We lease table-top inspection stations to workshops, and we own, move and repair them ourselves. We need a six-axis collaborative robot arm on a stand, fitted with our laser profile scanner, for use beside people.

1. 2,500 stations a year. Aim for a factory cost of €6,000 each, without scanner and control box.
2. Payload 3 kg, scanner included. Reach 500 mm from the first axis.
3. At least 150°/s in the first three joints and 300°/s in the last three. Obstacles aside, joints turn 320° either way and the elbow 140°. The tool turns without end.
4. Return to a taught point within 0.05 mm.
5. Measure contact forces at the tool up to 25 N.
6. When power fails, a standing, loaded arm sags 30 mm at most, then holds. A trapped person can still push it away.
7. The arm with its 6 m cable weighs at most 12.5 kg, the station 25 kg.
8. The stand fits a 550 mm circle and stays put on an undrilled table, in every pose and at full speed.
9. Our control box gives 48 V and 300 W on average, through a 12 mm cable. It trips above 6.3 A average or 12 A at once.
10. IP54, with none of the arm's own wiring outside.
11. A technician swaps any joint on site within an hour, with hand tools.
12. Tool face to ISO 9409-1-50-4-M6, with an eight-pin M8 connector giving 12 or 24 V at 0.6 A.
13. The scanner weighs 700 g, measures 130 x 97 x 42 mm and has its own cable. Of its three M4 threads, two are 112 mm apart; the third lies 66 mm below their line, 24 mm in from one end.
14. The foot also fits our existing mounts: four M6 threads on a 110 mm circle, and two opposite 5 mm dowels on that circle, whose spacing varies by 0.4 mm.
15. A light upright turns with the first axis and comes off by hand. It holds a 50 g target at least 300 mm above the table.

The designer's answer:

**What 3 kg at full stretch asks of each joint**

I take the load's centre 50 mm off the tool's axis or face. Links of 243.55 and 213.2 mm and a last step of 85.35 mm put a downward-pointing tool 542 mm from the shoulder axis. With the tool tilted outward, the load's centre reaches 0.62 m and gives 3 × 9.81 × 0.62 = 18 Nm at the shoulder. The moving links, estimated at 6.8 kg centred 0.28 m out, add 19 Nm, so the shoulder holds 37 Nm. In the same way the elbow holds about 18 Nm and the first wrist about 6 Nm. The base axis carries no weight, only acceleration.

**Links side by side, with a drive in every joint**

If both arm tubes lay in one plane, they would meet before the elbow had folded. I put the forearm 93 mm beside the upper arm. With tubes 66 and 54 mm across, 33 mm stays free between them, and the elbow folds to 161° before the first wrist meets the shoulder.

Motors in the foot with belts through the links would lighten the arm. But 28 Nm at the elbow on a 30 mm pulley radius is a 930 N belt pull, and every joint swap would mean tensioning belts again. Each joint therefore holds its own motor, gear, brake and electronics.

**One drive in three sizes**

A planetary gear with 3 arcminutes of play would lose 0.47 mm at 542 mm, against an aim of 0.05. I buy hollow strain wave gears of 101:1, each with its crossed roller bearing. At 70% efficiency:

- Base and shoulder: 0.8 × 101 × 0.7 is just over 56 Nm, against 37 needed. The size 20 gear bears 64 Nm on average.
- Elbow: 0.4 Nm at the motor gives 28 Nm, against 18. Size 17 bears 39 Nm.
- Wrists: 0.18 Nm gives over 12 Nm, against 6. Size 14 bears 14 Nm.

Size 14 would fail at the elbow, and size 17 would leave the shoulder only 2 Nm over its static load. The current limits allow peaks of 82, 36 and 15 Nm, below the gears' repeated peaks of 107, 54 and 36 Nm. The motors turn at 3,030 rpm for 180°/s and 6,060 rpm for 360°/s.

The cost aim decides this layout. Six joints share one construction, and elbow and wrists also share bearings, brake rings and encoders, so those come in lots of 10,000 a year or more. A second magnetic encoder rides on a tube fixed to the output, so the controller reads the joint itself and not only the motor.

**A brake that holds but gives way**

A three-armed steel star sits on the motor shaft between friction washers under a wave spring. When power fails, a small spring drops a pin between the arms. In the shoulder, 88 N × 0.2 × 2 faces × 14.1 mm is 0.5 Nm at the motor. Through the gear and its losses that is 72 Nm at the joint; elbow and wrists slip at 32 and 13.5 Nm. All exceed the static loads. The price is some sag: up to 120° of motor, or 1.2° of joint, passes before an arm meets the pin, and the clutch then slips further while it stops the falling arm.

**Castings where the volume pays for them**

With 15,000 joint housings a year in four shapes, die-cast A380 pays for its tools. Cores draw from output end, cap end and side port with 1.3° of draft, and stock is left on the seats for boring. The elbow bend's curved bore won't release a solid core, so it is gravity cast in A356 round a sand core. Base and arm tubes are round and are turned from 6061. At 82 Nm the upper arm tube sees 82,000 / 15,600 mm³ = 5 MPa. Caps are moulded in PC-ABS with 2 mm walls.

**Ten connections that part with a driver**

A spigot enters a socket and radial countersunk screws hold it: eight M4 on large connections, eight M3 at the elbow, six M3 at the wrists. A dowel in an open slot clocks each one, so it fits one way only. A rubber band covers screws and seam. At the turning joints it runs on a PTFE ring.

**Wires through the middle**

Power and data run from board to board through the hollow shafts. Each pole is four fine wires, which share the box's 6.3 A. A full turn twists them over about 107 mm in the shoulder and 87 mm in the wrists, or 3,400 and 4,100° a metre. I reckon that they bear 3,950 and 4,400. Rubber clamps keep this movement off the plugs. A slip ring serves the endless last axis.

**The tool end feels, the stand weighs**

The tool housing's floor is a hub on three spokes, 4 x 5 mm, with strain gauges. It is turned and milled from 7075, since I estimate 160 MPa at 10 Nm. A 4.76 mm laser-cut aluminium plate carries the scanner. Together they take 1 kg of the payload.

The stand is a 495 mm disc of 7.94 mm steel. Its four windows save nearly 3 kg. With about 22 kg in all, the full load included and the cable left out, it resists 22 × 9.81 × 0.2475, or about 53 Nm of tipping. The stretched arm with its load gives just under 40 Nm.

That serves every pose and slow scanning, but not the 72 Nm with which the shoulder's clutch can catch a stretched arm when power fails, nor full speed or a brake stop from it. The shoulder's peak of 82 Nm and a side force that I put at 300 N, 0.16 m above the table, then come to 130 Nm. The station therefore stands in a table's corner, and its kit holds two steel screw clamps for the ends of two neighbouring spokes, clear of the cable. Each weighs 1 kg at most and presses with 5 kN, 50 mm in from the rim. Toward the corner, where they hold worst, they resist 2 × 5,000 × 0.108, or 1,080 Nm. They sit 0.279 m apart, so the base joint's twist pushes each sideways with 82 / 0.279, or 294 N, and the side force adds 300 N at most. At a friction of 0.15 each bears 5,000 × 0.15, or 750 N. Their backs are 25 mm deep at most, which keeps them within a 546 mm circle.

The clamps' 12 mm screws have hexagon heads and are tightened to 12 Nm, so they don't open by hand. The controller holds the arm to scanning speed until the technician has tightened them and releases full speed; before a move he takes the release back. No switch watches the clamps, so he checks them at every visit.

The upright is a sawn aluminium tube, strapped to the first joint's housing.

**Building and repairing**

Rotor and bearings are pressed on the shaft, which slides into the housing. End shield, brake, gear, flange and board follow, and each joint is run on the bench. The arm is then built from the foot upward, plugs passing through each connection before its screws go in. For a swap, the technician opens the caps, unplugs the wires, rolls the bands aside and takes out the radial screws. At the last joint, the tool end's leads unplug only once it is drawn off. The base joint's wires plug in under the foot, which must first come off the stand.

**Check against the brief**

The model below leaves out the clamps, which come with the kit. It still lacks the relays, capacitors and resistors that point 6 calls for. They must be in before it is released. Use beside people isn't shown yet: contact forces and safety stops must first be assessed and measured to ISO 10218 and ISO/TS 15066.

1. Volume: met by the processes chosen. Cost: not costed; shared drives and castings serve it, but a priced parts list must still be held against the €6,000.
2. Payload: met on static torque, with 19 Nm spare at the shoulder. Reach: met, 542 mm.
3. Speed: met by motor speed, 180 and 360°/s; at the 150 and 300°/s asked, the motors generate at most 0.4 / 3 × 264, or 35 V, of the supply's 48. Travel: met, 360° either way, elbow 161°, tool endless. There are no hard stops, so software alone protects the wires; as the encoders read one turn only, it must keep each joint's turn count through a power cut. The wires' twist life is to be tested.
4. Repeatability: to be tested.
5. Force: to be tested; I expect about 7 µV a newton along the axis.
6. Sag: missed at full stretch, and to be tested in other poses. The joints' play alone adds up to about 24 mm, and the clutches slip further as they catch the arm. The shoulder falls 1.2° under 37 Nm and only 72 − 37 = 35 Nm stops it, so it slips about as far again, another 13 mm. When power fails on a standing arm, a relay on each drive board, fed from a capacitor, must close the motor's windings over resistors, still to be sized, until the arm has crept onto the pins; whether the clutches then slip less than the 6 mm left is to be tested. On a fast arm the relay must stay open, or the windings would brake harder than the gears bear. Pushing free: to be tested; lifting the stretched, loaded arm at the tool takes (32 + 18) / 0.30, or about 170 N, since the elbow slips first, and more while the windings are still closed.
7. Mass: met, 11.2 kg for the arm and about 21 kg for the station, or 23 kg with its clamps.
8. Stand size: met, 495 mm, or 546 mm with the clamps. Standing loose: met for every pose and for slow scanning, with 53 Nm against 40, but missed when power fails at full stretch, where the clutch's 72 Nm can rock the plate. The relays of point 6 must soften that catch to under 53 Nm, or such poses need the clamps too. Full speed, and a brake stop from it: met with the plate clamped, which holds 1,080 Nm against 130. This takes a table's corner with two free edges; anywhere else the arm must stay at scanning speed. I have yet to ask you whether every workshop has such a corner.
9. Supply: voltage and cable met; average power to be tested. Peak current: met by a limit. Base and shoulder alone could draw 2 × 82 × 3.14 / 0.7 / 48, or 15 A, so the controller holds all joints together to 11 A and leaves 1 A to boards and tool. This costs acceleration, but not speed: to lift the stretched, loaded arm with shoulder, elbow and first wrist all at full speed takes (37 × 3.14 + 18 × 3.14 + 6 × 6.28) / 0.7 / 48, or 6.3 A.
10. IP54: to be tested. Hidden wiring: met.
11. Joint swap within an hour: to be tested.
12. Tool face: met, with four M6 on 50 mm, a 31.5 mm recess and a 6 mm dowel hole. Connector supply: to be tested.
13. Scanner: met, three of the plate's holes match its threads at 112, 66 and 24 mm. Its loose cable limits programs to its slack and forbids endless turning while it is plugged in.
14. Foot: met; one dowel has a slot with 0.5 mm of float either way.
15. Upright: met for height, about 343 mm. One strap holds it, with a buckle that opens by hand, so its grip is to be tested.

design.py (build123d, millimetres) builds the pieces and their assembly, and ends with product, the parts list, where each made piece names the folder of its shop programs. Its other words: bodies: what moves as one, the first standing still; joins: how the copies of a body hold; joints: a tree, each at 0 in the pose drawn; stops: copies that meet at the end of a range; couples: gears, screws, belts and cables; springs: their two ends; order: each copy with the way it comes from, and how far; show: about six seconds of the product at work; yearly: how many are made in a year; spec: the ratings, loads, sizes and flows of such a product; drives: what moves each axis; tools: tool points with their payload; harnesses: wires and cables with their ends, holds and runs, cut to length; tolerances: datums, sizes and fits that matter, by piece. Part 1 of 3:

FILE: design.py
"""Six-axis collaborative arm, 3 kg payload and 500 mm reach, on its stand plate with a laser profile scanner."""

import math
from functools import cache

from build123d import *


# ---------------------------------------------------------------- links
SHOULDER_HEIGHT = 151.85
UPPER_ARM = 243.55
FOREARM = 213.2
UPPER_ARM_OFFSET = 120
ELBOW_STEP = 93
WRIST_1_STEP = 104.05
WRIST_2_STEP = 85.35
TOOL_STEP = 92.1

# Joint angles as the controller counts them
BASE_ANGLE, SHOULDER_ANGLE, ELBOW_ANGLE = -7, -33, 54
WRIST_1_ANGLE, WRIST_2_ANGLE, WRIST_3_ANGLE = -66, 2, -34
ELBOW_FOLD = 161  # here wrist 1 reaches the shoulder; the drive itself has no stop and is rated 360 each way

# ---------------------------------------------------------------- fits and threads
PRESS = 0.03  # interference of a ground seat in a bought part's bore
HUB_PRESS, PLASTIC_PRESS = 0.04, 0.09  # ground in turned, plastic in metal
TUBE_PRESS = 0.05  # the turned cable tube in its flange's H7 bore
BEARING_FIT = 0.01  # by which seats of bearings and dowels are tight or loose
PILOT_PLAY = 0.04  # comes off a spigot, or a seat that is glued
STATOR_BOND = 0.06  # play for the stator's adhesive
LEAD_IN = 0.4
RAMP, RAMP_LENGTH = 0.4, 1  # the lead-in of a shaft's seat, gentle enough for a seal's lip
NOSE_RAMP, NOSE_RAMP_LENGTH = 0.7, 1.5  # a shaft's nose enters its seal against the lip
GAP = 1  # between a joint's housing and the lip that its flange carries
CORE_DRAFT = 1.3
CAST_STOCK, CAST_FILLET = 0.5, 0.9
PITCH = {2.5: 0.45, 3: 0.5, 4: 0.7, 6: 1}
CLEARANCE = {2.5: 2.7, 3: 3.2, 4: 4.3, 6: 6.6}
CAP_HEAD = {2.5: (4.5, 2), 3: (5.5, 2.5), 4: (7, 3)}  # ISO 4762: head, key
BUTTON_HEAD = {3: (5.7, 1.65, 2), 4: (7.6, 2.2, 2.5), 6: (10.5, 3.3, 4)}  # ISO 7380: head, height, key
SUNK_HEAD = {4: (8.96, 2.5), 6: (13.44, 4)}  # ISO 10642: head, key
LINK_SCREW = {3: (5.5, 1.65, 8), 4: (8.4, 2.7, 10)}  # ISO 14581: head, its greatest height, length
LINK_RECESS = {3: 5.6, 4: 8.5}  # the round recess above each countersink
LINK_SUNK, LINK_LAND = {3: 0.15, 4: 0.22}, 0.6  # a head lies so far under its seat, and its recess so far from the lip's end
LINK_DOWEL, LINK_DOWEL_AT = {3: 5, 4: 6}, 10  # ISO 2338: length by diameter; one clocks each connection
DOWEL_SLOT_PLAY, DOWEL_SLOT_END = 0.2, 0.5  # beside and beyond the dowel

# ---------------------------------------------------------------- sizes that all joints share
GEAR_RATIO = 101
RIB, RIB_ANGLES, LEDGE = 6, (80, 150, 210, 280), 0.8
LEAD_SLOT_WIDTH, LEAD_SLOT_DEPTH = 9, 10
SEAL_WIDTH, SEAL_SECTION = 3, 3
FLANGE_RIM = 2.5
RACE_RELIEF, RACE_GAP = 1, 0.5  # in the outer ring, for the circular spline's collar; between the gear's running parts
SHIELD, SHIELD_SPIGOT, SHIELD_LIP, SHIELD_SCREW, SHIELD_THREAD = 4, 2, 1.4, 10, 7
CLUTCH_ROOM, LINING = 1.4, 0.5  # working height of the brake's wave spring; a friction washer
WAVES, SPRING_BITE = 3, 0.2
HUB_LIFT, HUB_FLANGE, HUB_NECK = 0.5, 1.2, 2.8
STAR, STAR_ARMS, STAR_ARM_WIDTH = 1.52, 3, 4.5
CLUTCH = STAR + 2 * LINING + CLUTCH_ROOM
ENCODER_RING, READER, READER_WIDTH, AIR_GAP = 1.8, 0.9, 5, 0.5
ENCODER_HUB, ENCODER_HUB_WALL, SET_SCREW_M, SET_SCREW, SET_SCREW_Z = 5.4, 3.5, 2.5, 3, 3.3
ENCODER_POLES, TRACK_SPACING = 64, 3.6  # the master track, and the nonius track inside it, as the iC-MU readers ask
TUBE_FLAT, TUBE_FLAT_LENGTH = 0.3, 4  # under the set screw
GUIDE_WALL, GUIDE_SLEEVE, GUIDE_PLAY = 1, 2.2, 0.08
BUSH_WALL, BUSH_SLEEVE, BUSH_FLANGE = 0.5, 4, 0.8
STANDOFF, STANDOFF_FLATS, STANDOFF_THREAD = 10, 5, 5.3
BOARD = 1.6
BRIDGE, BRIDGE_STANDOFF, BRIDGE_ARM, BRIDGE_HUB_D, BRIDGE_RIM = 0.91, 9, 7, 19, 1.9
BOARD_STUD, BRIDGE_STUD = 6, 5
CLAMP_D, CLAMP_FLATS, GROMMET_LIP = 14.2, 13, 1
CLAMP_NECK_D, CLAMP_RISE, CLAMP_GRIP = 6, 5, 2.5  # the clamp grips only at the top of its neck, which lengthens the stretch that twists
GROMMET_D, GROMMET_LENGTH = 7.6, 12.5  # the bridge's oblong hole, which the 9.8 x 5 power plug passes
GRIP_D = 2.8  # the bore of a clamp or grommet, under the bundles' 3.0 and 3.2
NOTCH, PORT_NOTCH = (10, 5), (12.5, 3.5)  # width and corner; the power plug passes the one at the side port
BRAKE_STROKE = 2
PIN_STEM_D, PIN_SHANK_D, PIN_COLLAR_D, PIN_ARMATURE_D = 3, 4, 8, 4
PIN_STEM, PIN_COLLAR, PIN_TOP, PIN_PLAY = 3.8, 1.5, 15, 0.2
PIN_SHANK = HUB_LIFT + HUB_FLANGE + LINING
PIN_SPRING_D, PIN_SPRING_WIRE, PIN_SPRING_COILS, PIN_SPRING_FREE = 5, 0.3, 4.5, 11
PIN_SPRING = STANDOFF - PIN_SHANK - BRAKE_STROKE - PIN_COLLAR
SOLENOID_WIDTH, SOLENOID_HEIGHT, SOLENOID_NOSE_D = 10, 14, 6.4
SOLENOID_BORE, RESIDUAL_SHIM = 4.8, 0.1
PIN_REACH = PIN_TOP - PIN_COLLAR - PIN_SPRING - BOARD  # above the board
SLIP_RING_D, SLIP_RING_FLATS, SLIP_RING = 14, 12.8, 12

# ---------------------------------------------------------------- caps and flat rings
CROTCH = 2.5  # blend between barrel and port, in their common plane
RIM_RISE = 3  # the rim's highest point above the port
GASKET, GASKET_ROOM, GASKET_WIDTH = 3, 2, 3  # foam, squeezed by a third
CAP_GAP = 0.4
CAP_WALL, CAP_DRAFT = 2, 1.5
BEAD, BEAD_HEIGHT, BEAD_LIP = 1.8, 5, 1
CAP_RECESS_D = 6.6
CAP_RIB, CAP_RIB_WIDTH = 0.6, 3
SCREW_SEAL_D, SCREW_SEAL, SCREW_SEAL_ROOM = 5.5, 0.5, 0.4
BAND_SEAT, BAND = 1, 1.4
BAND_GRIP = 0.45  # by which the rubber is stretched over its seat
TUBE_SEAL_CORD = 1.3


class ShaftSize:
    """A motor shaft with the bearings, brake and encoders that ride on it"""

    def __init__(self, name, **sizes):
        self.name = name
        vars(self).update(sizes)
        self.race_r = (self.journal_d + self.bearing_d) / 4
        self.ball_r = (self.bearing_d - self.journal_d) / 7
        self.neck_d = self.inner_ring_d + 0.5
        self.ring_seat_d = self.nose_d + 3
        self.pin_r = self.star_r + 2.5
        self.guide_d = self.tube_d + 2 * GUIDE_WALL
        self.reader_r = ENCODER_POLES * self.pole / math.tau - TRACK_SPACING / 2


class JointSize:
    """One size of joint. Heights run from the housing's output end toward the cap; angles start at the side port."""

    def __init__(self, name, **sizes):
        self.name = name
        vars(self).update(sizes)
        self.r = self.d / 2
        self.seat_r = self.r - BAND_SEAT
        self.spigot_r = (self.socket_d - PILOT_PLAY) / 2
        self.flange = GAP + self.lip
        self.link_screw_z = -GAP - LINK_LAND - LINK_RECESS[self.link_m] / 2
        self.rim_z = self.port_z + self.r + RIM_RISE
        self.top_z = self.port_z + self.crown
        self.outer_ring_z = self.spline + 1
        self.race_z = self.outer_ring_z + (RACE_RELIEF + self.ring) / 2
        self.web_z = self.outer_ring_z + self.ring + self.brim
        self.front_bearing_z = self.web_z + SEAL_WIDTH + 0.5
        self.shield_z = self.deck_z + SHIELD
        self.preload_z = self.shield_z - SHIELD_LIP - self.shaft.preload_room
        self.rear_bearing_z = self.preload_z - self.shaft.bearing_width
        self.bearing_hub_z = self.front_bearing_z + self.shaft.bearing_width - 0.5
        self.clutch_z = self.shield_z + HUB_LIFT + HUB_FLANGE
        self.star_z = self.clutch_z + LINING
        self.motor_ring_z = self.clutch_z + CLUTCH + HUB_FLANGE
        self.board_z = self.shield_z + STANDOFF
        self.output_ring_z = self.board_z + BOARD + READER + AIR_GAP
        self.tube_z = self.output_ring_z + ENCODER_HUB
        self.bridge_z = self.board_z + BOARD + BRIDGE_STANDOFF
        self.post_z = self.bridge_z + BRIDGE + self.post
        self.board_r = self.r - self.wall - 1.5
        self.post_r = self.board_r - 3.7
        self.sleeve_r = self.stator_d / 2 + self.wall
        self.grommet_r = self.board_r - GROMMET_D / 2 - BRIDGE_RIM
        self.clamp_at = (self.plugs["J1"] + self.plugs["J3"]) / 2
        self.dowel_floor_r = self.seat_r - 0.1 - LINK_DOWEL[self.link_m]
        self.dowel_slot = self.flange + self.link_screw_z + self.link_m / 2 + DOWEL_SLOT_END


# Wave springs are (strip, free height, N a mm).
HEAVY = ShaftSize(
    "Heavy", bearing="6804", journal_d=20, inner_ring_d=23.8, bearing_d=32, bearing_width=7,
    nose_d=18, rotor_seat_d=23, bore_d=14, tube_d=12.7, tube_seat_d=12, tube_bore_d=9.5, star_r=25,
    encoder_d=35, reader="iC-MU150", pole=1.5, reader_piece="Encoder reader", preload_room=2, preload=(0.4, 3.8, 49))
LIGHT = ShaftSize(
    "Light", bearing="6802", journal_d=15, inner_ring_d=17.9, bearing_d=24, bearing_width=5,
    nose_d=13, rotor_seat_d=17, bore_d=10.5, tube_d=9.525, tube_seat_d=9, tube_bore_d=7, star_r=19,
    encoder_d=30, reader="iC-MU", pole=1.28, reader_piece="Light encoder reader", preload_room=1.6, preload=(0.3, 3.6, 33))

# Bolt circles are (count, pitches from the side port).
# Plugs: J1 power and J3 data through the shaft, J2 power and J4 data through the side port, J5 motor.
LARGE = JointSize(
    "Large", d=90, port_z=59, crown=57, flank=24, rim_slant=20, cap_edge=9, posts=(48, 180, 312),
    wall=3, web=6, socket_d=80, lip=9.7, link_m=4, screws=8, web_bolts=(12, 0.5), flange_bolts=(16, 0.5),
    gear=20, gear_d=84, gear_pcd=76, gear_m=3, gear_screw=22, flex_d=51, spline_d=68, spline_pcd=60, flange_screw=12,
    spline=8, ring=13.5, race_d=63, roller=2.1, brim=3, shaft=HEAVY, stator_d=60, rotor_d=38, slots=18,
    stack_z=38.5, stack=20, winding=4.5, deck_z=66.5, post=15, pin_at=92, leads_at=255, set_screw_at=196, clutch=(0.4, 3.2, 49),
    plug_r=33, plugs=dict(J1=150, J2=27, J3=122, J4=-24, J5=220))
ELBOW = JointSize(
    "Elbow", d=75, port_z=46.5, crown=49, flank=20, rim_slant=23, cap_edge=11, posts=(54, 180, 306),
    wall=2.5, web=5.5, socket_d=68, lip=6.7, link_m=3, screws=8, web_bolts=(8, 0), flange_bolts=(8, 0),
    gear=17, gear_d=70, gear_pcd=63.5, gear_m=3, gear_screw=20, flex_d=43, spline_d=56, spline_pcd=50, flange_screw=8,
    spline=7, ring=12, race_d=52, roller=1.8, brim=2.5, shaft=LIGHT, stator_d=50, rotor_d=31, slots=18,
    stack_z=33.5, stack=14, winding=4, deck_z=54.5, post=8, pin_at=115, leads_at=248, set_screw_at=233, clutch=(0.3, 3, 33),
    plug_r=27, plugs=dict(J1=152, J2=29, J3=82, J4=-29, J5=212))
WRIST = JointSize(
    "Wrist", d=64, port_z=43, crown=47, flank=18, rim_slant=11, cap_edge=9, posts=(56, 180, 304),
    wall=2.5, web=5, socket_d=57, lip=6.7, link_m=3, screws=6, web_bolts=(6, 0), flange_bolts=(6, 0),
    gear=14, gear_d=60, gear_pcd=54, gear_m=2.5, gear_screw=16, flex_d=36, spline_d=47, spline_pcd=42, flange_screw=8,
    spline=6, ring=9, race_d=44, roller=1.5, brim=2, shaft=LIGHT, stator_d=38, rotor_d=24, slots=12,
    stack_z=30, stack=12, winding=3, deck_z=50, post=8, pin_at=115, leads_at=248, set_screw_at=233, clutch=(0.22, 3.1, 13),
    plug_r=22.5, plugs=dict(J1=152, J2=31, J3=83, J4=-31, J5=211))

# Side ports, from the joint's axis to the end of the lip
LARGE_PORT = UPPER_ARM_OFFSET - LARGE.port_z - GAP
ELBOW_PORT = 47
WRIST_PORT = WRIST_2_STEP - WRIST.port_z - GAP
LONG_WRIST_PORT = WRIST_1_STEP - WRIST.port_z - GAP

# ---------------------------------------------------------------- tubes and elbow bend
BEND_LEG = ELBOW_STEP - ELBOW.port_z - GAP
BEND_R = BEND_LEG - ELBOW.lip
BEND_WALL = 4.5
UPPER_TUBE_D, UPPER_TUBE_CONE = 66, 17
UPPER_TUBE = UPPER_ARM - LARGE_PORT - ELBOW_PORT - 2 * GAP
FORE_TUBE_D, FORE_TUBE_TURN = 54, 180
FORE_TUBE = FOREARM - BEND_LEG - WRIST_PORT - 2 * GAP
UPPER_TUBE_BORE, FORE_TUBE_BORE = 54, 45
TUBE_COLLAR, TUBE_FLARE = 2.5, 5

# ---------------------------------------------------------------- base, stand and post
BASE_D, BASE_FOOT, BASE_CONE_Z = 128, 23, 76
BASE_HEIGHT = SHOULDER_HEIGHT - LARGE.port_z - GAP
BASE_BORE, BASE_SEAL_CORD, BASE_SEAL_ROOM = 78, 2, 1.55
COVER_D, COVER, COVER_RECESS, COVER_PCD, COVER_SCREWS = 100, 2.66, 3, 91, 6
COVER_COUNTERSINK = 6.3  # ISO 15065 for M3
BASE_PCD, BASE_BOLT = 110, 30
POCKET_ROOT, POCKET_R, POCKET_ANGLE = 49, 10, 125
DOWEL_D, DOWEL, DOWEL_DEPTH = 5, 12, 8
DOWEL_HOLE_AT, DOWEL_SLOT_AT, DOWEL_FLOAT = 90, 270, 0.5  # the second dowel may stand so much nearer or further
DOWEL_SEAT_D = DOWEL_D + 2 * BEARING_FIT
LEDGE_Z, BASE_LEDGE, LEDGE_BORE, LEDGE_PCD = 30, 8, 58, 67
BAR_SCREWS, EARTH_SCREWS, EARTH_LUG = (90, 270), {"PE": 305, "SCREEN": 235}, 0.8  # angles under the ledge
GLAND_Z, GLAND_D, GLAND = 14, 18, 14
GLAND_STEM_D, GLAND_SEAT_D, GLAND_SEAT_R, GLAND_SCREW_R, GLAND_SCREW, GLAND_GROOVE = 16, 18.5, 63, 57, 6, 0.7
GLAND_STEM = GLAND_SEAT_R - BASE_BORE / 2
MAIN_CABLE_D = 12
STAND_D, STAND = 495, 7.94
STAND_EDGE = 0.4  # rim and windows are chamfered on both faces
SPOKE, WINDOW_R, STAND_HUB_R, WINDOW_CORNER = 76, 178, 91, 6
POST_D, POST_DROP, POST_AT = 19.05, 18, 186
POST, POST_WALL = 260, 1.5
STRAP, STRAP_WIDTH, STRAP_TAIL = 2, 12, 19
POST_R = LARGE.r + STRAP + POST_D / 2

# ---------------------------------------------------------------- tool end; heights from the tool face toward the wrist
TOOL_D, TOOL_PCD, TOOL_RECESS_D, TOOL_RECESS, TOOL_DOWEL_D = 63, 50, 31.5, 6, 6  # ISO 9409-1-50-4-M6
TOOL_LENGTH = TOOL_STEP - WRIST.port_z
TOOL_FLANGE, TOOL_SEAM = 6.5, 2.2
TOOL_SEAL_FOOT, TOOL_SEAL_LIP, TOOL_SEAL_BEND, TOOL_SEAL_GRIP = 1, 0.65, 0.35, 0.2
TOOL_THREAD, TOOL_DOWEL_DEPTH = 9, 6.5  # blind
TOOL_BODY_D, TOOL_BODY, TOOL_MOUTH, TOOL_BORE = 58, 14.5, 58.8, 55
SENSOR_Z, SENSOR, SENSOR_HUB_D, SENSOR_PILOT_D, SENSOR_PCD = 16, 5, 27, 8, 18
SENSOR_SPOKE, SENSOR_SLOT, SENSOR_SLOT_R, SENSOR_SPOKES = 4, 4, 25, (0, 120, 240)
SENSOR_THREAD, GAUGE = 6.1, 0.3
SENSOR_DOWEL_D, SENSOR_DOWEL, SENSOR_DOWEL_ANGLES = 3, 8, (45, 225)
TOOL_STANDOFF, TOOL_POST_R, TOOL_POSTS, TOOL_BOARD_R = 7, 23.2, (60, 180, 300), 27
GAUGE_LEADS_AT, DOWEL_NOTCH = 120, (5, 1)
TOOL_PLUGS = dict(J1=(-14, -8, 90), J2=(3, -12, 45), J3=(8, 6.5, 150))  # x, y and the way it faces
TOOL_BOARD_Z = SENSOR_Z + SENSOR + TOOL_STANDOFF
CONNECTOR_Z, CONNECTOR_M, CONNECTOR_PITCH, CONNECTOR_FLAT, CONNECTOR_FLAT_WIDTH = 34.5, 8, 1, 30.8, 12

# ---------------------------------------------------------------- scanner; x along its length, y up, from the tool's axis
ADAPTER_LENGTH, ADAPTER_WIDTH, ADAPTER, ADAPTER_CENTRE = 150, 135, 4.76, (15, -14)
SCANNER = 42
SCANNER_OUTLINE = ((-56, 58), (-56, -39), (30, -39), (74, -19), (74, 58))
SCANNER_SCREWS = ((-46, 44), (66, 44), (42, -22))
ADAPTER_SPARE_HOLE = (-33, -73)
SCANNER_SOCKET, SCANNER_LAMP, SCANNER_BUTTON = (74, 40, 22), (-28, 58, 30), (-24, 58, 17)
SCANNER_LID, SCANNER_LID_AT, SCANNER_SEAM = (122, 37), (9, 58, SCANNER / 2), 0.4
LID_SCREW_D, LID_SCREW_PITCHES = 4, (56, 29)
SCANNER_PLUG, SCANNER_CABLE_D = 52, 6.5
SCANNER_CABLE_WAY = ((252, -315, 215), (260, -290, 160), (285, -240, 80), (330, -160, 25), (365, -100, 5), (400, -30, 5),
                     (445, 20, 15), (485, 45, 20), (525, 60, 20), (570, 70, 14), (615, 70, 4))  # over the table, from the first axis

UP = (Align.CENTER, Align.CENTER, Align.MIN)
DOWN = (Align.CENTER, Align.CENTER, Align.MAX)


# ================================================================ features
def tan(angle):
    return math.tan(math.radians(angle))


def polar(r, angle, z=0):
    return Vector(r * math.cos(math.radians(angle)), r * math.sin(math.radians(angle)), z)


def spaced(count, offset=0):
    """Angles of an even pattern, begun offset pitches from x."""
    return [(k + offset) * 360 / count for k in range(count)]


def bolt_circle(pcd, pattern, z=0):
    return [polar(pcd / 2, angle, z) for angle in spaced(*pattern)]


def radial(r, angle, z):
    """A place on a cylinder, with z pointing outward."""
    return Plane(polar(r, angle, z), x_dir=(0, 0, 1), z_dir=polar(1, angle)).location


def half_section(*corners):
    """A sketch to revolve, through corners (r, z). A third number chamfers that corner, or rounds it if negative."""
    with BuildSketch(Plane.XZ) as section:
        Polygon(*[corner[:2] for corner in corners], align=None)
        for r, z, size in (corner for corner in corners if len(corner) == 3):
            vertex = section.vertices().sort_by_distance((r, z, 0))[0]
            if size > 0:
                chamfer(vertex, size)
            else:
                fillet(vertex, -size)
    return section.sketch


def ring_section(bore, outside, height, edge=0):
    corners = [(bore / 2, 0), (outside / 2, 0), (outside / 2, height), (bore / 2, height)]
    return half_section(*[(*corner, edge) if edge else corner for corner in corners])


def drill_depth(m, thread):
    return thread + 3 * PITCH[m]


@cache
def tapped_hole(m, thread):
    """A blind thread from z = 0 down, with its tap hole."""
    core, depth = (m - PITCH[m]) / 2, drill_depth(m, thread)
    with BuildPart() as hole:
        revolve(half_section((0, 0), (0, -depth - core / tan(59)), (core, -depth), (core, -thread), (m / 2, -thread), (m / 2, 0)))
    return hole.part


def link_thread(j):
    """Depth of the radial threads in a spigot."""
    return LINK_SCREW[j.link_m][2] - (j.seat_r - j.socket_d / 2) + 1.5


def link_angles(j):
    return spaced(j.screws, 0.5)


def dowel_place(j, r):
    return radial(r, LINK_DOWEL_AT, j.link_screw_z)


@cache
def dowel_slot(j):
    """Open at the spigot's end, for the dowel that is pressed into the lip. A connection so fits one way only, and parts once its screws are out"""
    with BuildPart() as slot:
        with BuildSketch(Plane.XY.offset(-j.flange)), Locations(polar((j.dowel_floor_r + j.r) / 2, LINK_DOWEL_AT)):
            SlotCenterToCenter(j.r - j.dowel_floor_r, j.link_m + DOWEL_SLOT_PLAY, rotation=LINK_DOWEL_AT)
        extrude(amount=j.dowel_slot)
    return slot.part


def link_recess_depth(m):
    return LINK_SUNK[m] + LINK_SCREW[m][1] - (LINK_RECESS[m] - m) / 2


@cache
def link_countersink(m):
    """From z = 0 down. The highest ISO 14581 head stays under a round seat, at its sides too."""
    hole, recess, depth = CLEARANCE[m] / 2, LINK_RECESS[m] / 2, link_recess_depth(m)
    with BuildPart() as countersink:
        revolve(half_section((0, 0.5), (0, -5), (hole, -5), (hole, hole - recess - depth), (recess, -depth), (recess, 0.5)))
    return countersink.part


@cache
def socket(j):
    """What is cut from a lip that ends at z = -GAP: the bore for a spigot, the flat ring's seat, the countersinks and the dowel's hole."""
    bore = j.socket_d / 2
    with BuildPart() as cuts:
        revolve(half_section((0, -j.flange), (bore, -j.flange), (bore, -GAP - LEAD_IN), (bore + LEAD_IN + GAP, 0), (0, 0)))
        revolve(half_section((j.seat_r, -j.flange), (j.r + 2, -j.flange), (j.r + 2, 0), (j.seat_r, 0)))
        with Locations(*[radial(j.seat_r, angle, j.link_screw_z) for angle in link_angles(j)]):
            add(link_countersink(j.link_m))
        with Locations(dowel_place(j, j.dowel_floor_r)):
            Cylinder(j.link_m / 2 - BEARING_FIT, j.r - j.dowel_floor_r, align=UP)
    return cuts.part


def notch(root_r, angle, size=NOTCH):
    """An open slot in a disc's edge, for wires."""
    width, corner = size
    with BuildSketch() as slot, Locations(polar(root_r + 15, angle)):
        if corner < width / 2:
            RectangleRounded(30, width, corner, rotation=angle)
        else:
            SlotOverall(30, width, rotation=angle)
    return slot.sketch


def notches(j):
    """Angle and size of the ways to the side port and to the motor."""
    return (0, PORT_NOTCH), (j.leads_at, NOTCH)


# ================================================================ joint housings
def tee(j, low, high, port):
    """A barrel from z = low to high with a side port of its own diameter along x, blended widely at the flanks."""
    r, reach, flank = j.r, j.r + CROTCH, j.flank
    with BuildPart() as barrel:
        with Locations((0, 0, low - j.port_z)):
            Cylinder(r, high - low, rotation=(0, 0, 180), align=UP)
        with BuildSketch(Plane.XZ):
            Polygon((0, -flank), (2 * r, flank - 2 * reach), (2 * r, 2 * reach - flank), (0, flank), align=None)
        extrude(amount=2 * r, both=True, mode=Mode.SUBTRACT)
    with BuildPart() as branch:
        with BuildSketch(Plane.YZ):
            Circle(r)
        extrude(amount=port)
        with BuildSketch(Plane.XZ):
            Polygon((0, -2 * r), (2 * reach - flank, -2 * r), (flank, 0), (2 * reach - flank, 2 * r), (0, 2 * r), align=None)
        extrude(amount=2 * r, both=True, mode=Mode.SUBTRACT)
    skin = [*barrel.faces().filter_by(GeomType.CYLINDER), *barrel.faces().filter_by(Axis.Z),
            *branch.faces().filter_by(GeomType.CYLINDER), *branch.faces().filter_by(Axis.X)]
    quarter = (1, math.sqrt(0.5), 1)  # weights of a quarter circle
    for side in (r, -r):
        rows = ((r, 0, reach), (r, side, reach), (0, side, flank))
        for way in (1, -1):
            poles = [[(x, y, way * end), (x, y, way * x), (end, y, way * x)] for x, y, end in rows]
            skin.append(Face.make_bezier_surface(poles, [[a * b for a in quarter] for b in quarter]))
        arcs = [Edge.make_tangent_arc((flank, side, 0), (-1, 0, 0), (0, side, way * flank)) for way in (1, -1)]
        skin.append(Face(Wire([Edge.make_line((0, side, -flank), (0, side, flank)), *arcs])))
    return Pos(0, 0, j.port_z) * Solid(Shell(skin))


def rim_plane(j, above=0):
    """The slanted face that the cap closes."""
    middle = j.rim_z - j.r * tan(j.rim_slant)
    return Plane(Pos(0, 0, middle + above / math.cos(math.radians(j.rim_slant))) * Rot(0, -j.rim_slant, 0))


def shell_r(j, z):
    """Inner radius of the drafted shell."""
    return j.r - j.wall - (j.rim_z - z) * tan(CORE_DRAFT)


@cache
def gear_room(j):
    """Cored from the output end"""
    mouth, floor = j.gear_d / 2 - 0.3, j.web_z - CAST_STOCK
    seal, top = j.shaft.journal_d / 2 + SEAL_SECTION - CAST_STOCK, j.front_bearing_z + CAST_STOCK
    with BuildPart() as room:
        revolve(half_section((0, 0), (mouth, 0), (mouth - floor * tan(CORE_DRAFT), floor, -1), (seal, floor), (seal - 0.25, top), (0, top)))
    return room.part


@cache
def motor_room(j):
    """Cored from the cap end: the well in the stator's sleeve, and the ribbed cable way round it"""
    floor, deck, top = j.web_z + j.web, j.deck_z + CAST_STOCK, j.rim_z + 1
    lean = (deck - floor) * tan(CORE_DRAFT)
    well, seat = j.stator_d / 2 - CAST_STOCK, j.shaft.bearing_d / 2 - CAST_STOCK
    seat_z, hub_z = j.front_bearing_z + CAST_STOCK, j.bearing_hub_z
    with BuildPart() as pockets:
        section = half_section((j.sleeve_r, deck), (j.sleeve_r + lean, floor), *[(shell_r(j, z) - LEDGE, z) for z in (floor, deck)])
        revolve(section.rotate(Axis.Z, RIB_ANGLES[0]))
        for angle in RIB_ANGLES:
            with BuildSketch(Plane(Rot(0, 0, angle) * Plane.YZ.offset(j.stator_d / 2).location)):
                Polygon((-RIB / 2 - lean, floor - 1), (RIB / 2 + lean, floor - 1), (RIB / 2, deck), (-RIB / 2, deck), align=None)
            extrude(amount=j.r, mode=Mode.SUBTRACT)
        fillet(pockets.edges().filter_by_position(Axis.Z, floor + 1, deck - 1), 2 * CAST_FILLET)
        fillet(pockets.edges().filter_by_position(Axis.Z, 0, floor + 1), CAST_FILLET)
    with BuildPart() as room:
        revolve(half_section(
            (0, seat_z), (seat - 0.25, seat_z), (seat, hub_z), (seat + 2.7, hub_z), (seat + 2.9, floor, -CAST_FILLET),
            (well - lean, floor, -CAST_FILLET), (well, deck), (shell_r(j, deck), deck), (shell_r(j, top), top), (0, top)))
        add(pockets.part)
        with BuildSketch(Plane(Rot(0, 0, j.leads_at) * Plane.YZ.offset(well - 2).location)) as slot:
            half, low = LEAD_SLOT_WIDTH / 2, deck - LEAD_SLOT_DEPTH
            Polygon((-half + 0.6, low), (half - 0.6, low), (half, deck + 1), (-half, deck + 1), align=None)
            fillet(slot.vertices().group_by(Axis.Y)[0], 2)
        extrude(amount=j.wall + 4)
    return room.part


@cache
def port_room(j, port):
    """Cored from the side port into the cable way"""
    mouth, floor, deck, top = j.socket_d / 2 - 0.8, j.web_z + j.web, j.deck_z + CAST_STOCK, j.rim_z + 1
    with BuildPart() as room:
        with Locations(Pos(j.r / 2, 0, j.port_z) * Rot(0, 90, 0)):
            Cone(mouth - (port - j.r / 2) * tan(CORE_DRAFT), mouth, port - j.r / 2, align=UP)
        revolve(half_section((0, 0), (j.r, 0), (j.r, floor + 1), *[(shell_r(j, z) - LEDGE, z) for z in (floor + 2, deck)],
                             *[(shell_r(j, z), z) for z in (deck, top)], (0, top)), mode=Mode.SUBTRACT)
    return room.part


def housing(j, port):
    gear, seal = j.gear_d / 2 + BEARING_FIT, j.shaft.journal_d / 2 + SEAL_SECTION
    bearing, stator = j.shaft.bearing_d / 2 + BEARING_FIT, (j.stator_d + STATOR_BOND) / 2
    with BuildPart() as part:
        add(tee(j, 0, j.rim_z + 1, port))
        split(bisect_by=rim_plane(j), keep=Keep.BOTTOM)
        for room in (port_room(j, port), gear_room(j), motor_room(j)):
            add(room, mode=Mode.SUBTRACT)
        # Seats of gear, seal, bearing, stator and end shield
        revolve(half_section(
            (0, 0), (gear + LEAD_IN, 0), (gear, LEAD_IN), (gear, j.web_z), (seal, j.web_z, LEAD_IN), (seal, j.front_bearing_z),
            (bearing, j.front_bearing_z), (bearing, j.bearing_hub_z - LEAD_IN), (bearing + 2 * LEAD_IN, j.bearing_hub_z + LEAD_IN),
            (bearing + 2 * LEAD_IN, j.stack_z), (stator, j.stack_z), (stator, j.deck_z, LEAD_IN),
            (j.board_r + 0.3, j.deck_z), (j.board_r + 0.3, j.deck_z + 1), (0, j.deck_z + 1)), mode=Mode.SUBTRACT)
        with Locations(*bolt_circle(j.gear_pcd, j.web_bolts, j.web_z)):
            add(tapped_hole(j.gear_m, j.web + 1.5), rotation=(180, 0, 0), mode=Mode.SUBTRACT)
        with Locations(*[polar(j.post_r, angle, j.deck_z) for angle in RIB_ANGLES]):
            add(tapped_hole(3, SHIELD_THREAD), mode=Mode.SUBTRACT)
        with Locations(port_frame(j, port)):
            add(socket(j), mode=Mode.SUBTRACT)
    return part.part


def port_frame(j, port):
    return Plane((port + GAP, 0, j.port_z), x_dir=(0, 0, 1), z_dir=(1, 0, 0)).location


def make_large_housing():
    return housing(LARGE, LARGE_PORT)


def make_elbow_housing():
    return housing(ELBOW, ELBOW_PORT)


def make_wrist_housing():
    return housing(WRIST, WRIST_PORT)


def make_long_wrist_housing():
    return housing(WRIST, LONG_WRIST_PORT)


# ================================================================ caps, gaskets and rings
def dome_section(j, inset):
    low, top = j.rim_z - j.d * tan(j.rim_slant) - 2, j.top_z - inset
    r = j.r + 0.2 - inset
    return half_section((0, low), (r, low), (r - (top - low) * tan(CAP_DRAFT), top, inset - j.cap_edge), (0, top))


def bead_section(j, inset):
    low, top, r = j.rim_z - j.d * tan(j.rim_slant) - 2, j.top_z + 2, j.r + BEAD - inset
    return half_section((0, low), (r, low), (r - (top - low) * tan(0.7), top), (0, top))


@cache
def cap_outside(j):
    with BuildPart() as bead:
        revolve(bead_section(j, 0))
        split(bisect_by=rim_plane(j, BEAD_HEIGHT), keep=Keep.BOTTOM)
        fillet(bead.faces().sort_by(Axis.Z)[-1].edges(), 0.8)
    low, high, half = j.rim_z - j.d * tan(j.rim_slant) - 2, j.top_z - j.cap_edge - 1, CAP_RIB_WIDTH / 2
    crest, lean = j.r + 0.2 + CAP_RIB, (high - low) * tan(CAP_DRAFT)
    with BuildPart() as rib:  # up the tall side
        for z, inset in ((low, 0), (high, lean)):
            with BuildSketch(Plane.XY.offset(z)):
                Polygon(*[(inset + x - crest, y) for x, y in ((0, half), (0, -half), (1.5, -half - 1.5), (1.5, half + 1.5))], align=None)
        loft(ruled=True)
    with BuildPart() as part:
        revolve(dome_section(j, 0))
        add(bead.part)
        add(rib.part)
        split(bisect_by=rim_plane(j, CAP_GAP), keep=Keep.TOP)
        with Locations(*[polar(j.post_r, angle, j.post_z + CAP_WALL) for angle in j.posts]):
            Cone(CAP_RECESS_D / 2, CAP_RECESS_D / 2 + 10 * tan(3), 10, align=UP, mode=Mode.SUBTRACT)
    return part.part


@cache
def cap_inside(j):
    """The room under a cap, with the gasket's rebate and the bosses that stand on the posts"""
    boss = CAP_RECESS_D / 2 + CAP_WALL
    with BuildPart() as rebate:
        revolve(bead_section(j, BEAD_LIP))
        split(bisect_by=rim_plane(j, GASKET_ROOM), keep=Keep.BOTTOM)
        Cylinder(j.r - GASKET_WIDTH - 0.3, j.top_z, align=UP, mode=Mode.SUBTRACT)
    with BuildPart() as part:
        revolve(dome_section(j, CAP_WALL))
        for angle in j.posts:
            with BuildSketch(Plane.XY.offset(j.post_z)), Locations(polar(j.post_r + 5, angle)):
                SlotCenterToCenter(10, 2 * boss - 0.6, rotation=angle)
            extrude(amount=10, taper=-3, mode=Mode.SUBTRACT)
        with Locations(*[polar(j.post_r, angle, j.post_z) for angle in j.posts]):
            Cylinder(1.7, CAP_WALL, align=UP)
        add(rebate.part)
    return part.part


def cap(j):
    with BuildPart() as part:
        add(cap_outside(j))
        add(cap_inside(j), mode=Mode.SUBTRACT)
    return part.part


def make_large_cap():
    return cap(LARGE)


def make_elbow_cap():
    return cap(ELBOW)


def make_wrist_cap():
    return cap(WRIST)


def gasket_ellipses(j):
    """Half axes of a gasket's outer and inner edge."""
    return [(r / math.cos(math.radians(j.rim_slant)), r) for r in (j.r - 0.2, j.r - 0.25 - GASKET_WIDTH)]


def gasket_seat(j):
    """Its edges stand square to the slanted rim, so it is centred at half its squeezed height."""
    return rim_plane(j).location * Pos(GASKET_ROOM / 2 * tan(j.rim_slant), 0)


def gasket(j):
    outer, inner = gasket_ellipses(j)
    with BuildPart() as part:
        with BuildSketch():
            Ellipse(*outer)
            Ellipse(*inner, mode=Mode.SUBTRACT)
        extrude(amount=GASKET)
    return part.part


def make_large_gasket():
    return gasket(LARGE)


def make_elbow_gasket():
    return gasket(ELBOW)


def make_wrist_gasket():
    return gasket(WRIST)


def flat_ring(j):
    """The rubber band over a connection's screws and running gap."""
    width, inner, outer = j.flange, j.seat_r - BAND_GRIP, j.seat_r + BAND
    with BuildPart() as part:
        revolve(half_section((inner, 0), (outer, 0, -0.5), (outer, width, -0.5), (inner, width)))
    return part.part


def make_large_flat_ring():
    return flat_ring(LARGE)


def make_elbow_flat_ring():
    return flat_ring(ELBOW)


def make_wrist_flat_ring():
    return flat_ring(WRIST)


def sliding_ring(j):
    """PTFE, pressed into the housing's mouth and shut in by the next lip; the flat ring seals on its brim"""
    bore, sleeve, brim = j.socket_d / 2 + 0.15, (j.gear_d + PLASTIC_PRESS) / 2 + BEARING_FIT, j.seat_r
    with BuildPart() as part:
        revolve(half_section((bore, 0.25 - GAP), (brim, 0.25 - GAP), (brim, 0), (sleeve, 0), (sleeve, FLANGE_RIM + 1, LEAD_IN), (bore, FLANGE_RIM + 1)))
    return part.part


def make_large_sliding_ring():
    return sliding_ring(LARGE)


def make_elbow_sliding_ring():
    return sliding_ring(ELBOW)


def make_wrist_sliding_ring():
    return sliding_ring(WRIST)


# ================================================================ drive train
def flange_counterbore(j):
    """Diameter and depth."""
    return CAP_HEAD[j.gear_m][0] + 0.5, j.gear_m + 0.5


def spline_thread(j):
    """Depth of the circular spline's threads: two pitches past the tips of the flange's screws."""
    return flange_counterbore(j)[1] + j.flange_screw - j.flange + 2 * PITCH[j.gear_m]


def output_flange(j):
    tube, seal, pilot = j.shaft.tube_seat_d / 2, j.shaft.nose_d / 2 + SEAL_SECTION, (j.spline_d + PILOT_PLAY) / 2
    head, sunk = flange_counterbore(j)
    with BuildPart() as part:
        revolve(half_section(
            (tube, -j.flange, LEAD_IN), (j.spigot_r, -j.flange, LEAD_IN), (j.spigot_r, FLANGE_RIM, LEAD_IN), (pilot, FLANGE_RIM, LEAD_IN),
            (pilot, 0), (seal, 0, LEAD_IN), (seal, -SEAL_WIDTH), (tube, -SEAL_WIDTH)))
        with Locations(Pos(0, 0, -j.flange) * Rot(180, 0, 0)), Locations(*bolt_circle(j.spline_pcd, j.flange_bolts)):
            CounterBoreHole(CLEARANCE[j.gear_m] / 2, head / 2, sunk)
        with Locations(*[radial(j.spigot_r, angle, j.link_screw_z) * Pos(0, 0, 1) for angle in link_angles(j)]):
            add(tapped_hole(j.link_m, link_thread(j) + 1), mode=Mode.SUBTRACT)
        add(dowel_slot(j), mode=Mode.SUBTRACT)
    return part.part


def make_large_output_flange():
    return output_flange(LARGE)


def make_elbow_output_flange():
    return output_flange(ELBOW)


def make_wrist_output_flange():
    return output_flange(WRIST)


def tube_flat_r(s):
    return (s.tube_seat_d - PILOT_PLAY) / 2 - TUBE_FLAT


def cable_tube(j):
    """Turns with the flange: it shields the wires from the motor shaft and carries the output encoder's ring on a flat."""
    s = j.shaft
    bore, seat, ring_seat, outer = s.tube_bore_d / 2, (s.tube_seat_d + TUBE_PRESS) / 2, (s.tube_seat_d - PILOT_PLAY) / 2, s.tube_d / 2
    with BuildPart() as part:
        revolve(half_section(
            (bore, -j.flange, 0.3), (seat, -j.flange, 0.3), (seat, -SEAL_WIDTH), (outer, -SEAL_WIDTH),
            (outer, j.output_ring_z), (ring_seat, j.output_ring_z), (ring_seat, j.tube_z, 0.3), (bore, j.tube_z, 0.3)))
        with Locations((0, tube_flat_r(s), j.tube_z)):
            Box(s.tube_d, 1, TUBE_FLAT_LENGTH, align=(Align.CENTER, Align.MIN, Align.MAX), mode=Mode.SUBTRACT)
    return part.part


def make_large_cable_tube():
    return cable_tube(LARGE)


def make_elbow_cable_tube():
    return cable_tube(ELBOW)


def make_wrist_cable_tube():
    return cable_tube(WRIST)


def shaft_steps(j):
    """(diameter, from, to): wave generator, front bearing, shoulder, collar, rotor, rear bearing, brake."""
    s = j.shaft
    diameters = (s.nose_d + PRESS, s.journal_d + BEARING_FIT, s.rotor_seat_d, s.rotor_seat_d + 1.5,
                 s.rotor_seat_d + PRESS, s.journal_d + BEARING_FIT, s.nose_d + HUB_PRESS)
    heights = (0.3 - SEAL_WIDTH, j.spline + 3, j.front_bearing_z + s.bearing_width, j.stack_z - 1.5, j.stack_z,
               j.rear_bearing_z, j.shield_z + HUB_LIFT, j.motor_ring_z + ENCODER_RING)
    return list(zip(diameters, heights, heights[1:]))


def motor_shaft(j, grinding_stock=0):
    """The nose, both journals and the rotor's seat begin with a ramp, on the side that their part comes from."""
    outside, ramp = [], RAMP_LENGTH * (1 + grinding_stock / RAMP)
    for (d, low, high), side in zip(shaft_steps(j), (0, -1, 0, 0, 1, 1, 0)):
        r, foot = d / 2 + grinding_stock, d / 2 - RAMP
        outside += [(foot, low), (r, low + ramp)] if side < 0 else [(r, low)]
        outside += [(r, high - ramp), (foot, high)] if side > 0 else [(r, high)]
    bore, (nose_r, tip), last = j.shaft.bore_d / 2, outside[0], outside[-1]
    rise = NOSE_RAMP + grinding_stock
    nose = [(nose_r - rise, tip), (nose_r, tip + NOSE_RAMP_LENGTH * rise / NOSE_RAMP)]
    with BuildPart() as part:
        revolve(half_section((bore, tip), *nose, *outside[1:-1], (*last, LEAD_IN + grinding_stock), (bore, last[1])))
    return part.part


def make_large_motor_shaft():
    return motor_shaft(LARGE)


def make_elbow_motor_shaft():
    return motor_shaft(ELBOW)


def make_wrist_motor_shaft():
    return motor_shaft(WRIST)


def shield_notch_r(j):
    """The notches keep the wires clear of the brake's star."""
    return max(j.stator_d / 2 + 1.5, j.shaft.star_r + 3.5)


def end_shield(j):
    """Centred in the stator's bore; it holds the rear bearing, guides the brake pin and carries the standoffs."""
    s = j.shaft
    seat, spigot, lip = s.bearing_d / 2 + BEARING_FIT, (j.stator_d + STATOR_BOND - PILOT_PLAY) / 2, s.inner_ring_d / 2
    hub_z, lip_z = j.rear_bearing_z - j.deck_z, SHIELD - SHIELD_LIP
    with BuildPart() as part:
        revolve(half_section(
            (seat, hub_z, LEAD_IN), (seat + 2.5, hub_z), (seat + 2.5, -SHIELD_SPIGOT), (spigot, -SHIELD_SPIGOT, LEAD_IN), (spigot, 0),
            (j.board_r, 0, LEAD_IN), (j.board_r, SHIELD, LEAD_IN), (lip, SHIELD), (lip, lip_z), (seat, lip_z)))
        for angle, size in notches(j):
            extrude(notch(shield_notch_r(j), angle, size), amount=SHIELD, mode=Mode.SUBTRACT)
        with Locations(*[polar(j.post_r, angle) for angle in RIB_ANGLES]):
            Hole(CLEARANCE[3] / 2)
        with Locations(*[polar(j.post_r, angle) for angle in j.posts]):
            Hole(3 / 2)
        with Locations(polar(s.pin_r, j.pin_at)):
            Hole((PIN_STEM_D + PIN_PLAY) / 2)
    return part.part


def make_large_end_shield():
    return end_shield(LARGE)


def make_elbow_end_shield():
    return end_shield(ELBOW)


def make_wrist_end_shield():
    return end_shield(WRIST)


def brake_hub(s):
    """Its flange backs the lower friction washer; its neck centres washers and star."""
    bore, neck, flange, top = s.nose_d / 2, s.neck_d / 2, s.bearing_d / 2, HUB_FLANGE + HUB_NECK
    with BuildPart() as part:
        revolve(half_section((bore, 0, 0.3), (flange, 0), (flange, HUB_FLANGE), (neck, HUB_FLANGE), (neck, top, 0.3), (bore, top)))
    return part.part


def make_heavy_brake_hub():
    return brake_hub(HEAVY)


def make_light_brake_hub():
    return brake_hub(LIGHT)


def brake_collar(s):
    """Pressed down to the hub, it sets the clutch spring's height; it carries the motor encoder's ring."""
    bore, neck, seat, flange = s.nose_d / 2, s.neck_d / 2, (s.ring_seat_d - PILOT_PLAY) / 2, s.bearing_d / 2
    low = CLUTCH - HUB_NECK
    high, top = low + HUB_FLANGE, low + HUB_FLANGE + ENCODER_RING
    with BuildPart() as part:
        revolve(half_section((bore, 0, 0.3), (neck, 0, 0.3), (neck, low), (flange, low), (flange, high), (seat, high), (seat, top, 0.3), (bore, top)))
    return part.part


def make_heavy_brake_collar():
    return brake_collar(HEAVY)


def make_light_brake_collar():
    return brake_collar(LIGHT)


def guide_bush(s):
    """Centres the cable tube, and so the output encoder's ring, in the board."""
    bore, sleeve = (s.tube_d + GUIDE_PLAY) / 2, (s.guide_d - PILOT_PLAY) / 2
    with BuildPart() as part:
        revolve(half_section(
            (bore, -GUIDE_SLEEVE, 0.3), (sleeve, -GUIDE_SLEEVE, 0.3), (sleeve, 0), (sleeve + BUSH_FLANGE, 0),
            (sleeve + BUSH_FLANGE, BUSH_FLANGE), (bore, BUSH_FLANGE)))
    return part.part


def make_heavy_guide_bush():
    return guide_bush(HEAVY)


def make_light_guide_bush():
    return guide_bush(LIGHT)


def star_corners(s):
    root, half = s.bearing_d / 2 + 2.5, STAR_ARM_WIDTH / 2
    arm = ((root, -half - 1), (s.star_r, -half), (s.star_r, half), (root, half + 1))
    hub = [polar(root, share * 360 / STAR_ARMS) for share in (1 / 3, 2 / 3)]
    return [Vector(corner).rotate(Axis.Z, angle) for angle in spaced(STAR_ARMS, 0.5) for corner in (*arm, *hub)]


def brake_star(s):
    with BuildPart() as part:
        with BuildSketch() as star:
            Polygon(*star_corners(s), align=None)
            fillet(star.vertices(), 1)
            Circle(s.neck_d / 2 + 0.1, mode=Mode.SUBTRACT)
        extrude(amount=STAR)
    return part.part


def make_heavy_brake_star():
    return brake_star(HEAVY)


def make_light_brake_star():
    return brake_star(LIGHT)

def make_brake_pin():
    """The solenoid's armature, of soft low-carbon steel. Its case-hardened, square-edged collar drops between the star's arms."""
    stem, shank, collar, armature = (d / 2 for d in (PIN_STEM_D, PIN_SHANK_D, PIN_COLLAR_D, PIN_ARMATURE_D))
    tip = -PIN_SHANK - PIN_STEM
    with BuildPart() as part:
        revolve(half_section(
            (0, tip), (stem, tip, 0.3), (stem, -PIN_SHANK), (shank, -PIN_SHANK), (shank, 0, -0.5), (collar, 0),
            (collar, PIN_COLLAR), (armature, PIN_COLLAR, -0.5), (armature, PIN_TOP, LEAD_IN), (0, PIN_TOP)))
    return part.part


def make_brake_spring():
    return plain_ring(PIN_SPRING_D - 2 * PIN_SPRING_WIRE, PIN_SPRING_D, PIN_SPRING)


def drive_board(j):
    with BuildPart() as part:
        Cylinder(j.board_r, BOARD, align=UP)
        for angle, size in notches(j):
            extrude(notch(j.board_r - 6, angle, size), amount=BOARD, mode=Mode.SUBTRACT)
        Hole(j.shaft.guide_d / 2)
        with Locations(*[polar(j.post_r, angle) for angle in j.posts]):
            Hole(CLEARANCE[3] / 2)
        with Locations(polar(j.shaft.pin_r, j.pin_at)):
            Hole(SOLENOID_NOSE_D / 2 + 0.05)
    return part.part


def make_large_drive_board():
    return drive_board(LARGE)


def make_elbow_drive_board():
    return drive_board(ELBOW)


def make_wrist_drive_board():
    return drive_board(WRIST)


def make_last_drive_board():
    """The wrists' board with a two-pin outlet behind a small fuse, for slip ring and tool end."""
    return drive_board(WRIST)


def double_d(d, flats, angle=0):
    with BuildSketch() as outline:
        Circle(d / 2)
        Rectangle(flats, 2 * d, rotation=angle, mode=Mode.INTERSECT)
    return outline.sketch


def wire_bridge(j):
    """Clamped in the cap's posts, it holds the wires over the cable tube and over the way to the side port"""
    with BuildPart() as part:
        with BuildSketch() as outline:
            Circle(BRIDGE_HUB_D / 2)
            for r, angle in ((j.grommet_r, 0), *[(j.post_r, angle) for angle in j.posts]):
                with Locations(polar(r / 2, angle)):
                    SlotCenterToCenter(r, BRIDGE_ARM, rotation=angle)
            with Locations((j.grommet_r, 0)):
                SlotOverall(GROMMET_LENGTH + 2 * BRIDGE_RIM, GROMMET_D + 2 * BRIDGE_RIM, rotation=90)
            fillet([corner for corner in outline.vertices() if Vector(corner).length < j.grommet_r - GROMMET_D / 2], 0.5)
            with Locations((j.grommet_r, 0)):
                SlotOverall(GROMMET_LENGTH, GROMMET_D, rotation=90, mode=Mode.SUBTRACT)
        extrude(amount=BRIDGE)
        extrude(double_d(CLAMP_D, CLAMP_FLATS, j.clamp_at), amount=BRIDGE, mode=Mode.SUBTRACT)
        with Locations(*[polar(j.post_r, angle) for angle in j.posts]):
            Hole(CLEARANCE[3] / 2)
    return part.part


def make_large_wire_bridge():
    return wire_bridge(LARGE)


def make_elbow_wire_bridge():
    return wire_bridge(ELBOW)


def make_wrist_wire_bridge():
    return wire_bridge(WRIST)


# ================================================================ base, tubes and elbow bend
def bolt_pocket():
    """The V that is milled into the cone above a bolt, opening toward +x."""
    apex = Vector(POCKET_ROOT + POCKET_R - POCKET_R / math.sin(math.radians(POCKET_ANGLE / 2)), 0)
    with BuildSketch() as pocket:
        Polygon(apex, apex + polar(40, -POCKET_ANGLE / 2), apex + polar(40, POCKET_ANGLE / 2), align=None)
        fillet(pocket.vertices().sort_by(Axis.X)[0], POCKET_R)
    return pocket.sketch


def cover_screw_spots(z=0):
    return bolt_circle(COVER_PCD, (COVER_SCREWS, 0.5), z)


def make_base_cover():
    """Closes the base from below"""
    with BuildPart() as part:
        Cylinder(COVER_D / 2, COVER, align=UP)
        with Locations(Rot(180, 0, 0)), Locations(*cover_screw_spots()):
            CounterSinkHole(CLEARANCE[3] / 2, COVER_COUNTERSINK / 2, counter_sink_angle=90)
    return part.part


def ledge_spots(angles, z=0):
    return [polar(LEDGE_PCD / 2, angle, z) for angle in angles]


def make_base_wire_bar():
    """Holds the wires on the first axis, under the base's ledge"""
    with BuildPart() as part:
        with BuildSketch() as outline:
            Circle(BRIDGE_HUB_D / 2)
            SlotCenterToCenter(LEDGE_PCD, BRIDGE_ARM + 2, rotation=BAR_SCREWS[0])
            fillet([corner for corner in outline.vertices() if 1 < abs(corner.Y) < BRIDGE_HUB_D], 3)
        extrude(amount=BRIDGE)
        extrude(double_d(CLAMP_D, CLAMP_FLATS), amount=BRIDGE, mode=Mode.SUBTRACT)
        with Locations(*ledge_spots(BAR_SCREWS)):
            Hole(CLEARANCE[3] / 2)
    return part.part


def make_base():
    bore, recess, groove, groove_z = BASE_BORE / 2, COVER_D / 2 + 0.3, BASE_BORE / 2 + BASE_SEAL_CORD + 0.2, COVER_RECESS + BASE_SEAL_ROOM
    with BuildPart() as part:
        revolve(half_section(
            (recess, 0, LEAD_IN), (BASE_D / 2, 0, LEAD_IN), (BASE_D / 2, BASE_FOOT - 1, -6), (LARGE.r, BASE_CONE_Z, -12),
            (LARGE.r, BASE_HEIGHT), (bore, BASE_HEIGHT), (bore, LEDGE_Z + BASE_LEDGE), (LEDGE_BORE / 2, LEDGE_Z + BASE_LEDGE, LEAD_IN),
            (LEDGE_BORE / 2, LEDGE_Z, LEAD_IN), (bore, LEDGE_Z), (bore, groove_z), (groove, groove_z), (groove, COVER_RECESS), (recess, COVER_RECESS)))
        for m, angles in ((3, BAR_SCREWS), (4, EARTH_SCREWS.values())):
            with Locations(*ledge_spots(angles, LEDGE_Z)):
                Cylinder(m / 2, BASE_LEDGE, align=UP, mode=Mode.SUBTRACT)
        with Locations(*cover_screw_spots(COVER_RECESS)):
            add(tapped_hole(3, SHIELD_THREAD), rotation=(180, 0, 0), mode=Mode.SUBTRACT)
        with Locations((0, 0, BASE_HEIGHT + GAP)):
            add(socket(LARGE), mode=Mode.SUBTRACT)
        with BuildSketch(Plane.XY.offset(BASE_FOOT)):
            for angle in spaced(4, 0.5):
                add(bolt_pocket(), rotation=angle)
        extrude(amount=BASE_CONE_Z - BASE_FOOT, mode=Mode.SUBTRACT)
        with PolarLocations(BASE_PCD / 2, 4, 45):
            Hole(CLEARANCE[6] / 2)
        with Locations(polar(BASE_PCD / 2, DOWEL_HOLE_AT)):  # one dowel places the foot
            Cylinder(DOWEL_SEAT_D / 2, DOWEL_DEPTH, align=UP, mode=Mode.SUBTRACT)
        with BuildSketch(), Locations(polar(BASE_PCD / 2, DOWEL_SLOT_AT)):  # the other only clocks it, in a slot
            SlotCenterToCenter(2 * DOWEL_FLOAT, DOWEL_SEAT_D, rotation=DOWEL_SLOT_AT)
        extrude(amount=DOWEL_DEPTH, mode=Mode.SUBTRACT)
        with Locations(radial(GLAND_SEAT_R, 180, GLAND_Z)):
            Cylinder(GLAND_SEAT_D / 2, 2, align=UP, mode=Mode.SUBTRACT)
            CounterSinkHole(GLAND_STEM_D / 2, GLAND_STEM_D / 2 + LEAD_IN, GLAND_STEM + 3, counter_sink_angle=90)
        with Locations((-GLAND_SCREW_R, 0)):  # the gland's set screw
            Cylinder(4 / 2, GLAND_Z, align=UP, mode=Mode.SUBTRACT)
    return part.part


def far_socket(length, turn):
    return Pos(0, 0, length) * Rot(180, 0, 0) * Rot(0, 0, turn)


def arm_tube(first, second, length, d, bore, cone, turn=0):
    """A tube that flares to a collar and a spigot at each end; z = 0 at the first collar's face."""
    def end(j, flare):
        return [(bore / 2, -j.flange, LEAD_IN), (j.spigot_r, -j.flange, LEAD_IN), (j.spigot_r, 0), (j.r, 0, LEAD_IN),
                (j.r, TUBE_COLLAR, -1.5), (d / 2, TUBE_COLLAR + flare, -5)]

    far = [(r, length - z, *edge) for r, z, *edge in end(second, TUBE_FLARE)]
    with BuildPart() as part:
        revolve(half_section(*end(first, cone), *reversed(far)))
        for j, z in ((first, first.link_screw_z), (second, length - second.link_screw_z)):
            with Locations(*[radial(j.r, angle, z) for angle in link_angles(j)]):
                Cylinder(j.link_m / 2, j.r - bore / 2 + 1, align=DOWN, mode=Mode.SUBTRACT)
        add(dowel_slot(first), mode=Mode.SUBTRACT)
        with Locations(far_socket(length, turn)):
            add(dowel_slot(second), mode=Mode.SUBTRACT)
    return part.part


def make_upper_arm_tube():
    return arm_tube(LARGE, ELBOW, UPPER_TUBE, UPPER_TUBE_D, UPPER_TUBE_BORE, UPPER_TUBE_CONE)


def make_forearm_tube():
    return arm_tube(WRIST, WRIST, FORE_TUBE, FORE_TUBE_D, FORE_TUBE_BORE, TUBE_FLARE, FORE_TUBE_TURN)


@cache
def bend_body(inset, leg):
    """A quarter turn that narrows from the elbow's diameter, along z, to the wrist's, along x."""
    with BuildPart() as part:
        for angle in range(0, 91, 15):
            r = WRIST.r + (ELBOW.r - WRIST.r) * math.cos(math.radians(angle)) ** 2
            with BuildSketch(Plane(Pos(BEND_R, 0, BEND_R) * Rot(0, -angle, 0) * Pos(-BEND_R, 0, 0))):
                Circle(r - inset)
        loft()
        extrude(part.faces().filter_by(GeomType.PLANE), amount=leg - BEND_R)
    return part.part


BEND_INLET = Pos(0, 0, BEND_LEG + GAP)
BEND_OUTLET = Plane((BEND_LEG + GAP, 0, 0), x_dir=(0, 0, 1), z_dir=(1, 0, 0)).location


def make_elbow_bend():
    with BuildPart() as part:
        add(bend_body(0, BEND_LEG))
        add(bend_body(BEND_WALL, BEND_LEG + 1), mode=Mode.SUBTRACT)
        for j, frame in ((ELBOW, BEND_INLET), (WRIST, BEND_OUTLET)):
            with Locations(frame):
                add(socket(j), mode=Mode.SUBTRACT)
    return part.part


# ================================================================ tool end
def sensor_dowel_spots(z=0):
    return [polar(SENSOR_PCD / 2, angle, z) for angle in SENSOR_DOWEL_ANGLES]


def sensor_slot(spoke):
    """The four corners of the slot's middle line: in along a spoke, round the hub, and out along the next spoke."""
    y, hub_r = (SENSOR_SPOKE + SENSOR_SLOT) / 2, (SENSOR_HUB_D + SENSOR_SLOT) / 2
    leg = (SENSOR_SLOT_R, math.sqrt(hub_r ** 2 - y ** 2))
    return [*[Vector(x, y).rotate(Axis.Z, spoke) for x in leg], *[Vector(x, -y).rotate(Axis.Z, spoke + 360 / len(SENSOR_SPOKES)) for x in leg[::-1]]]
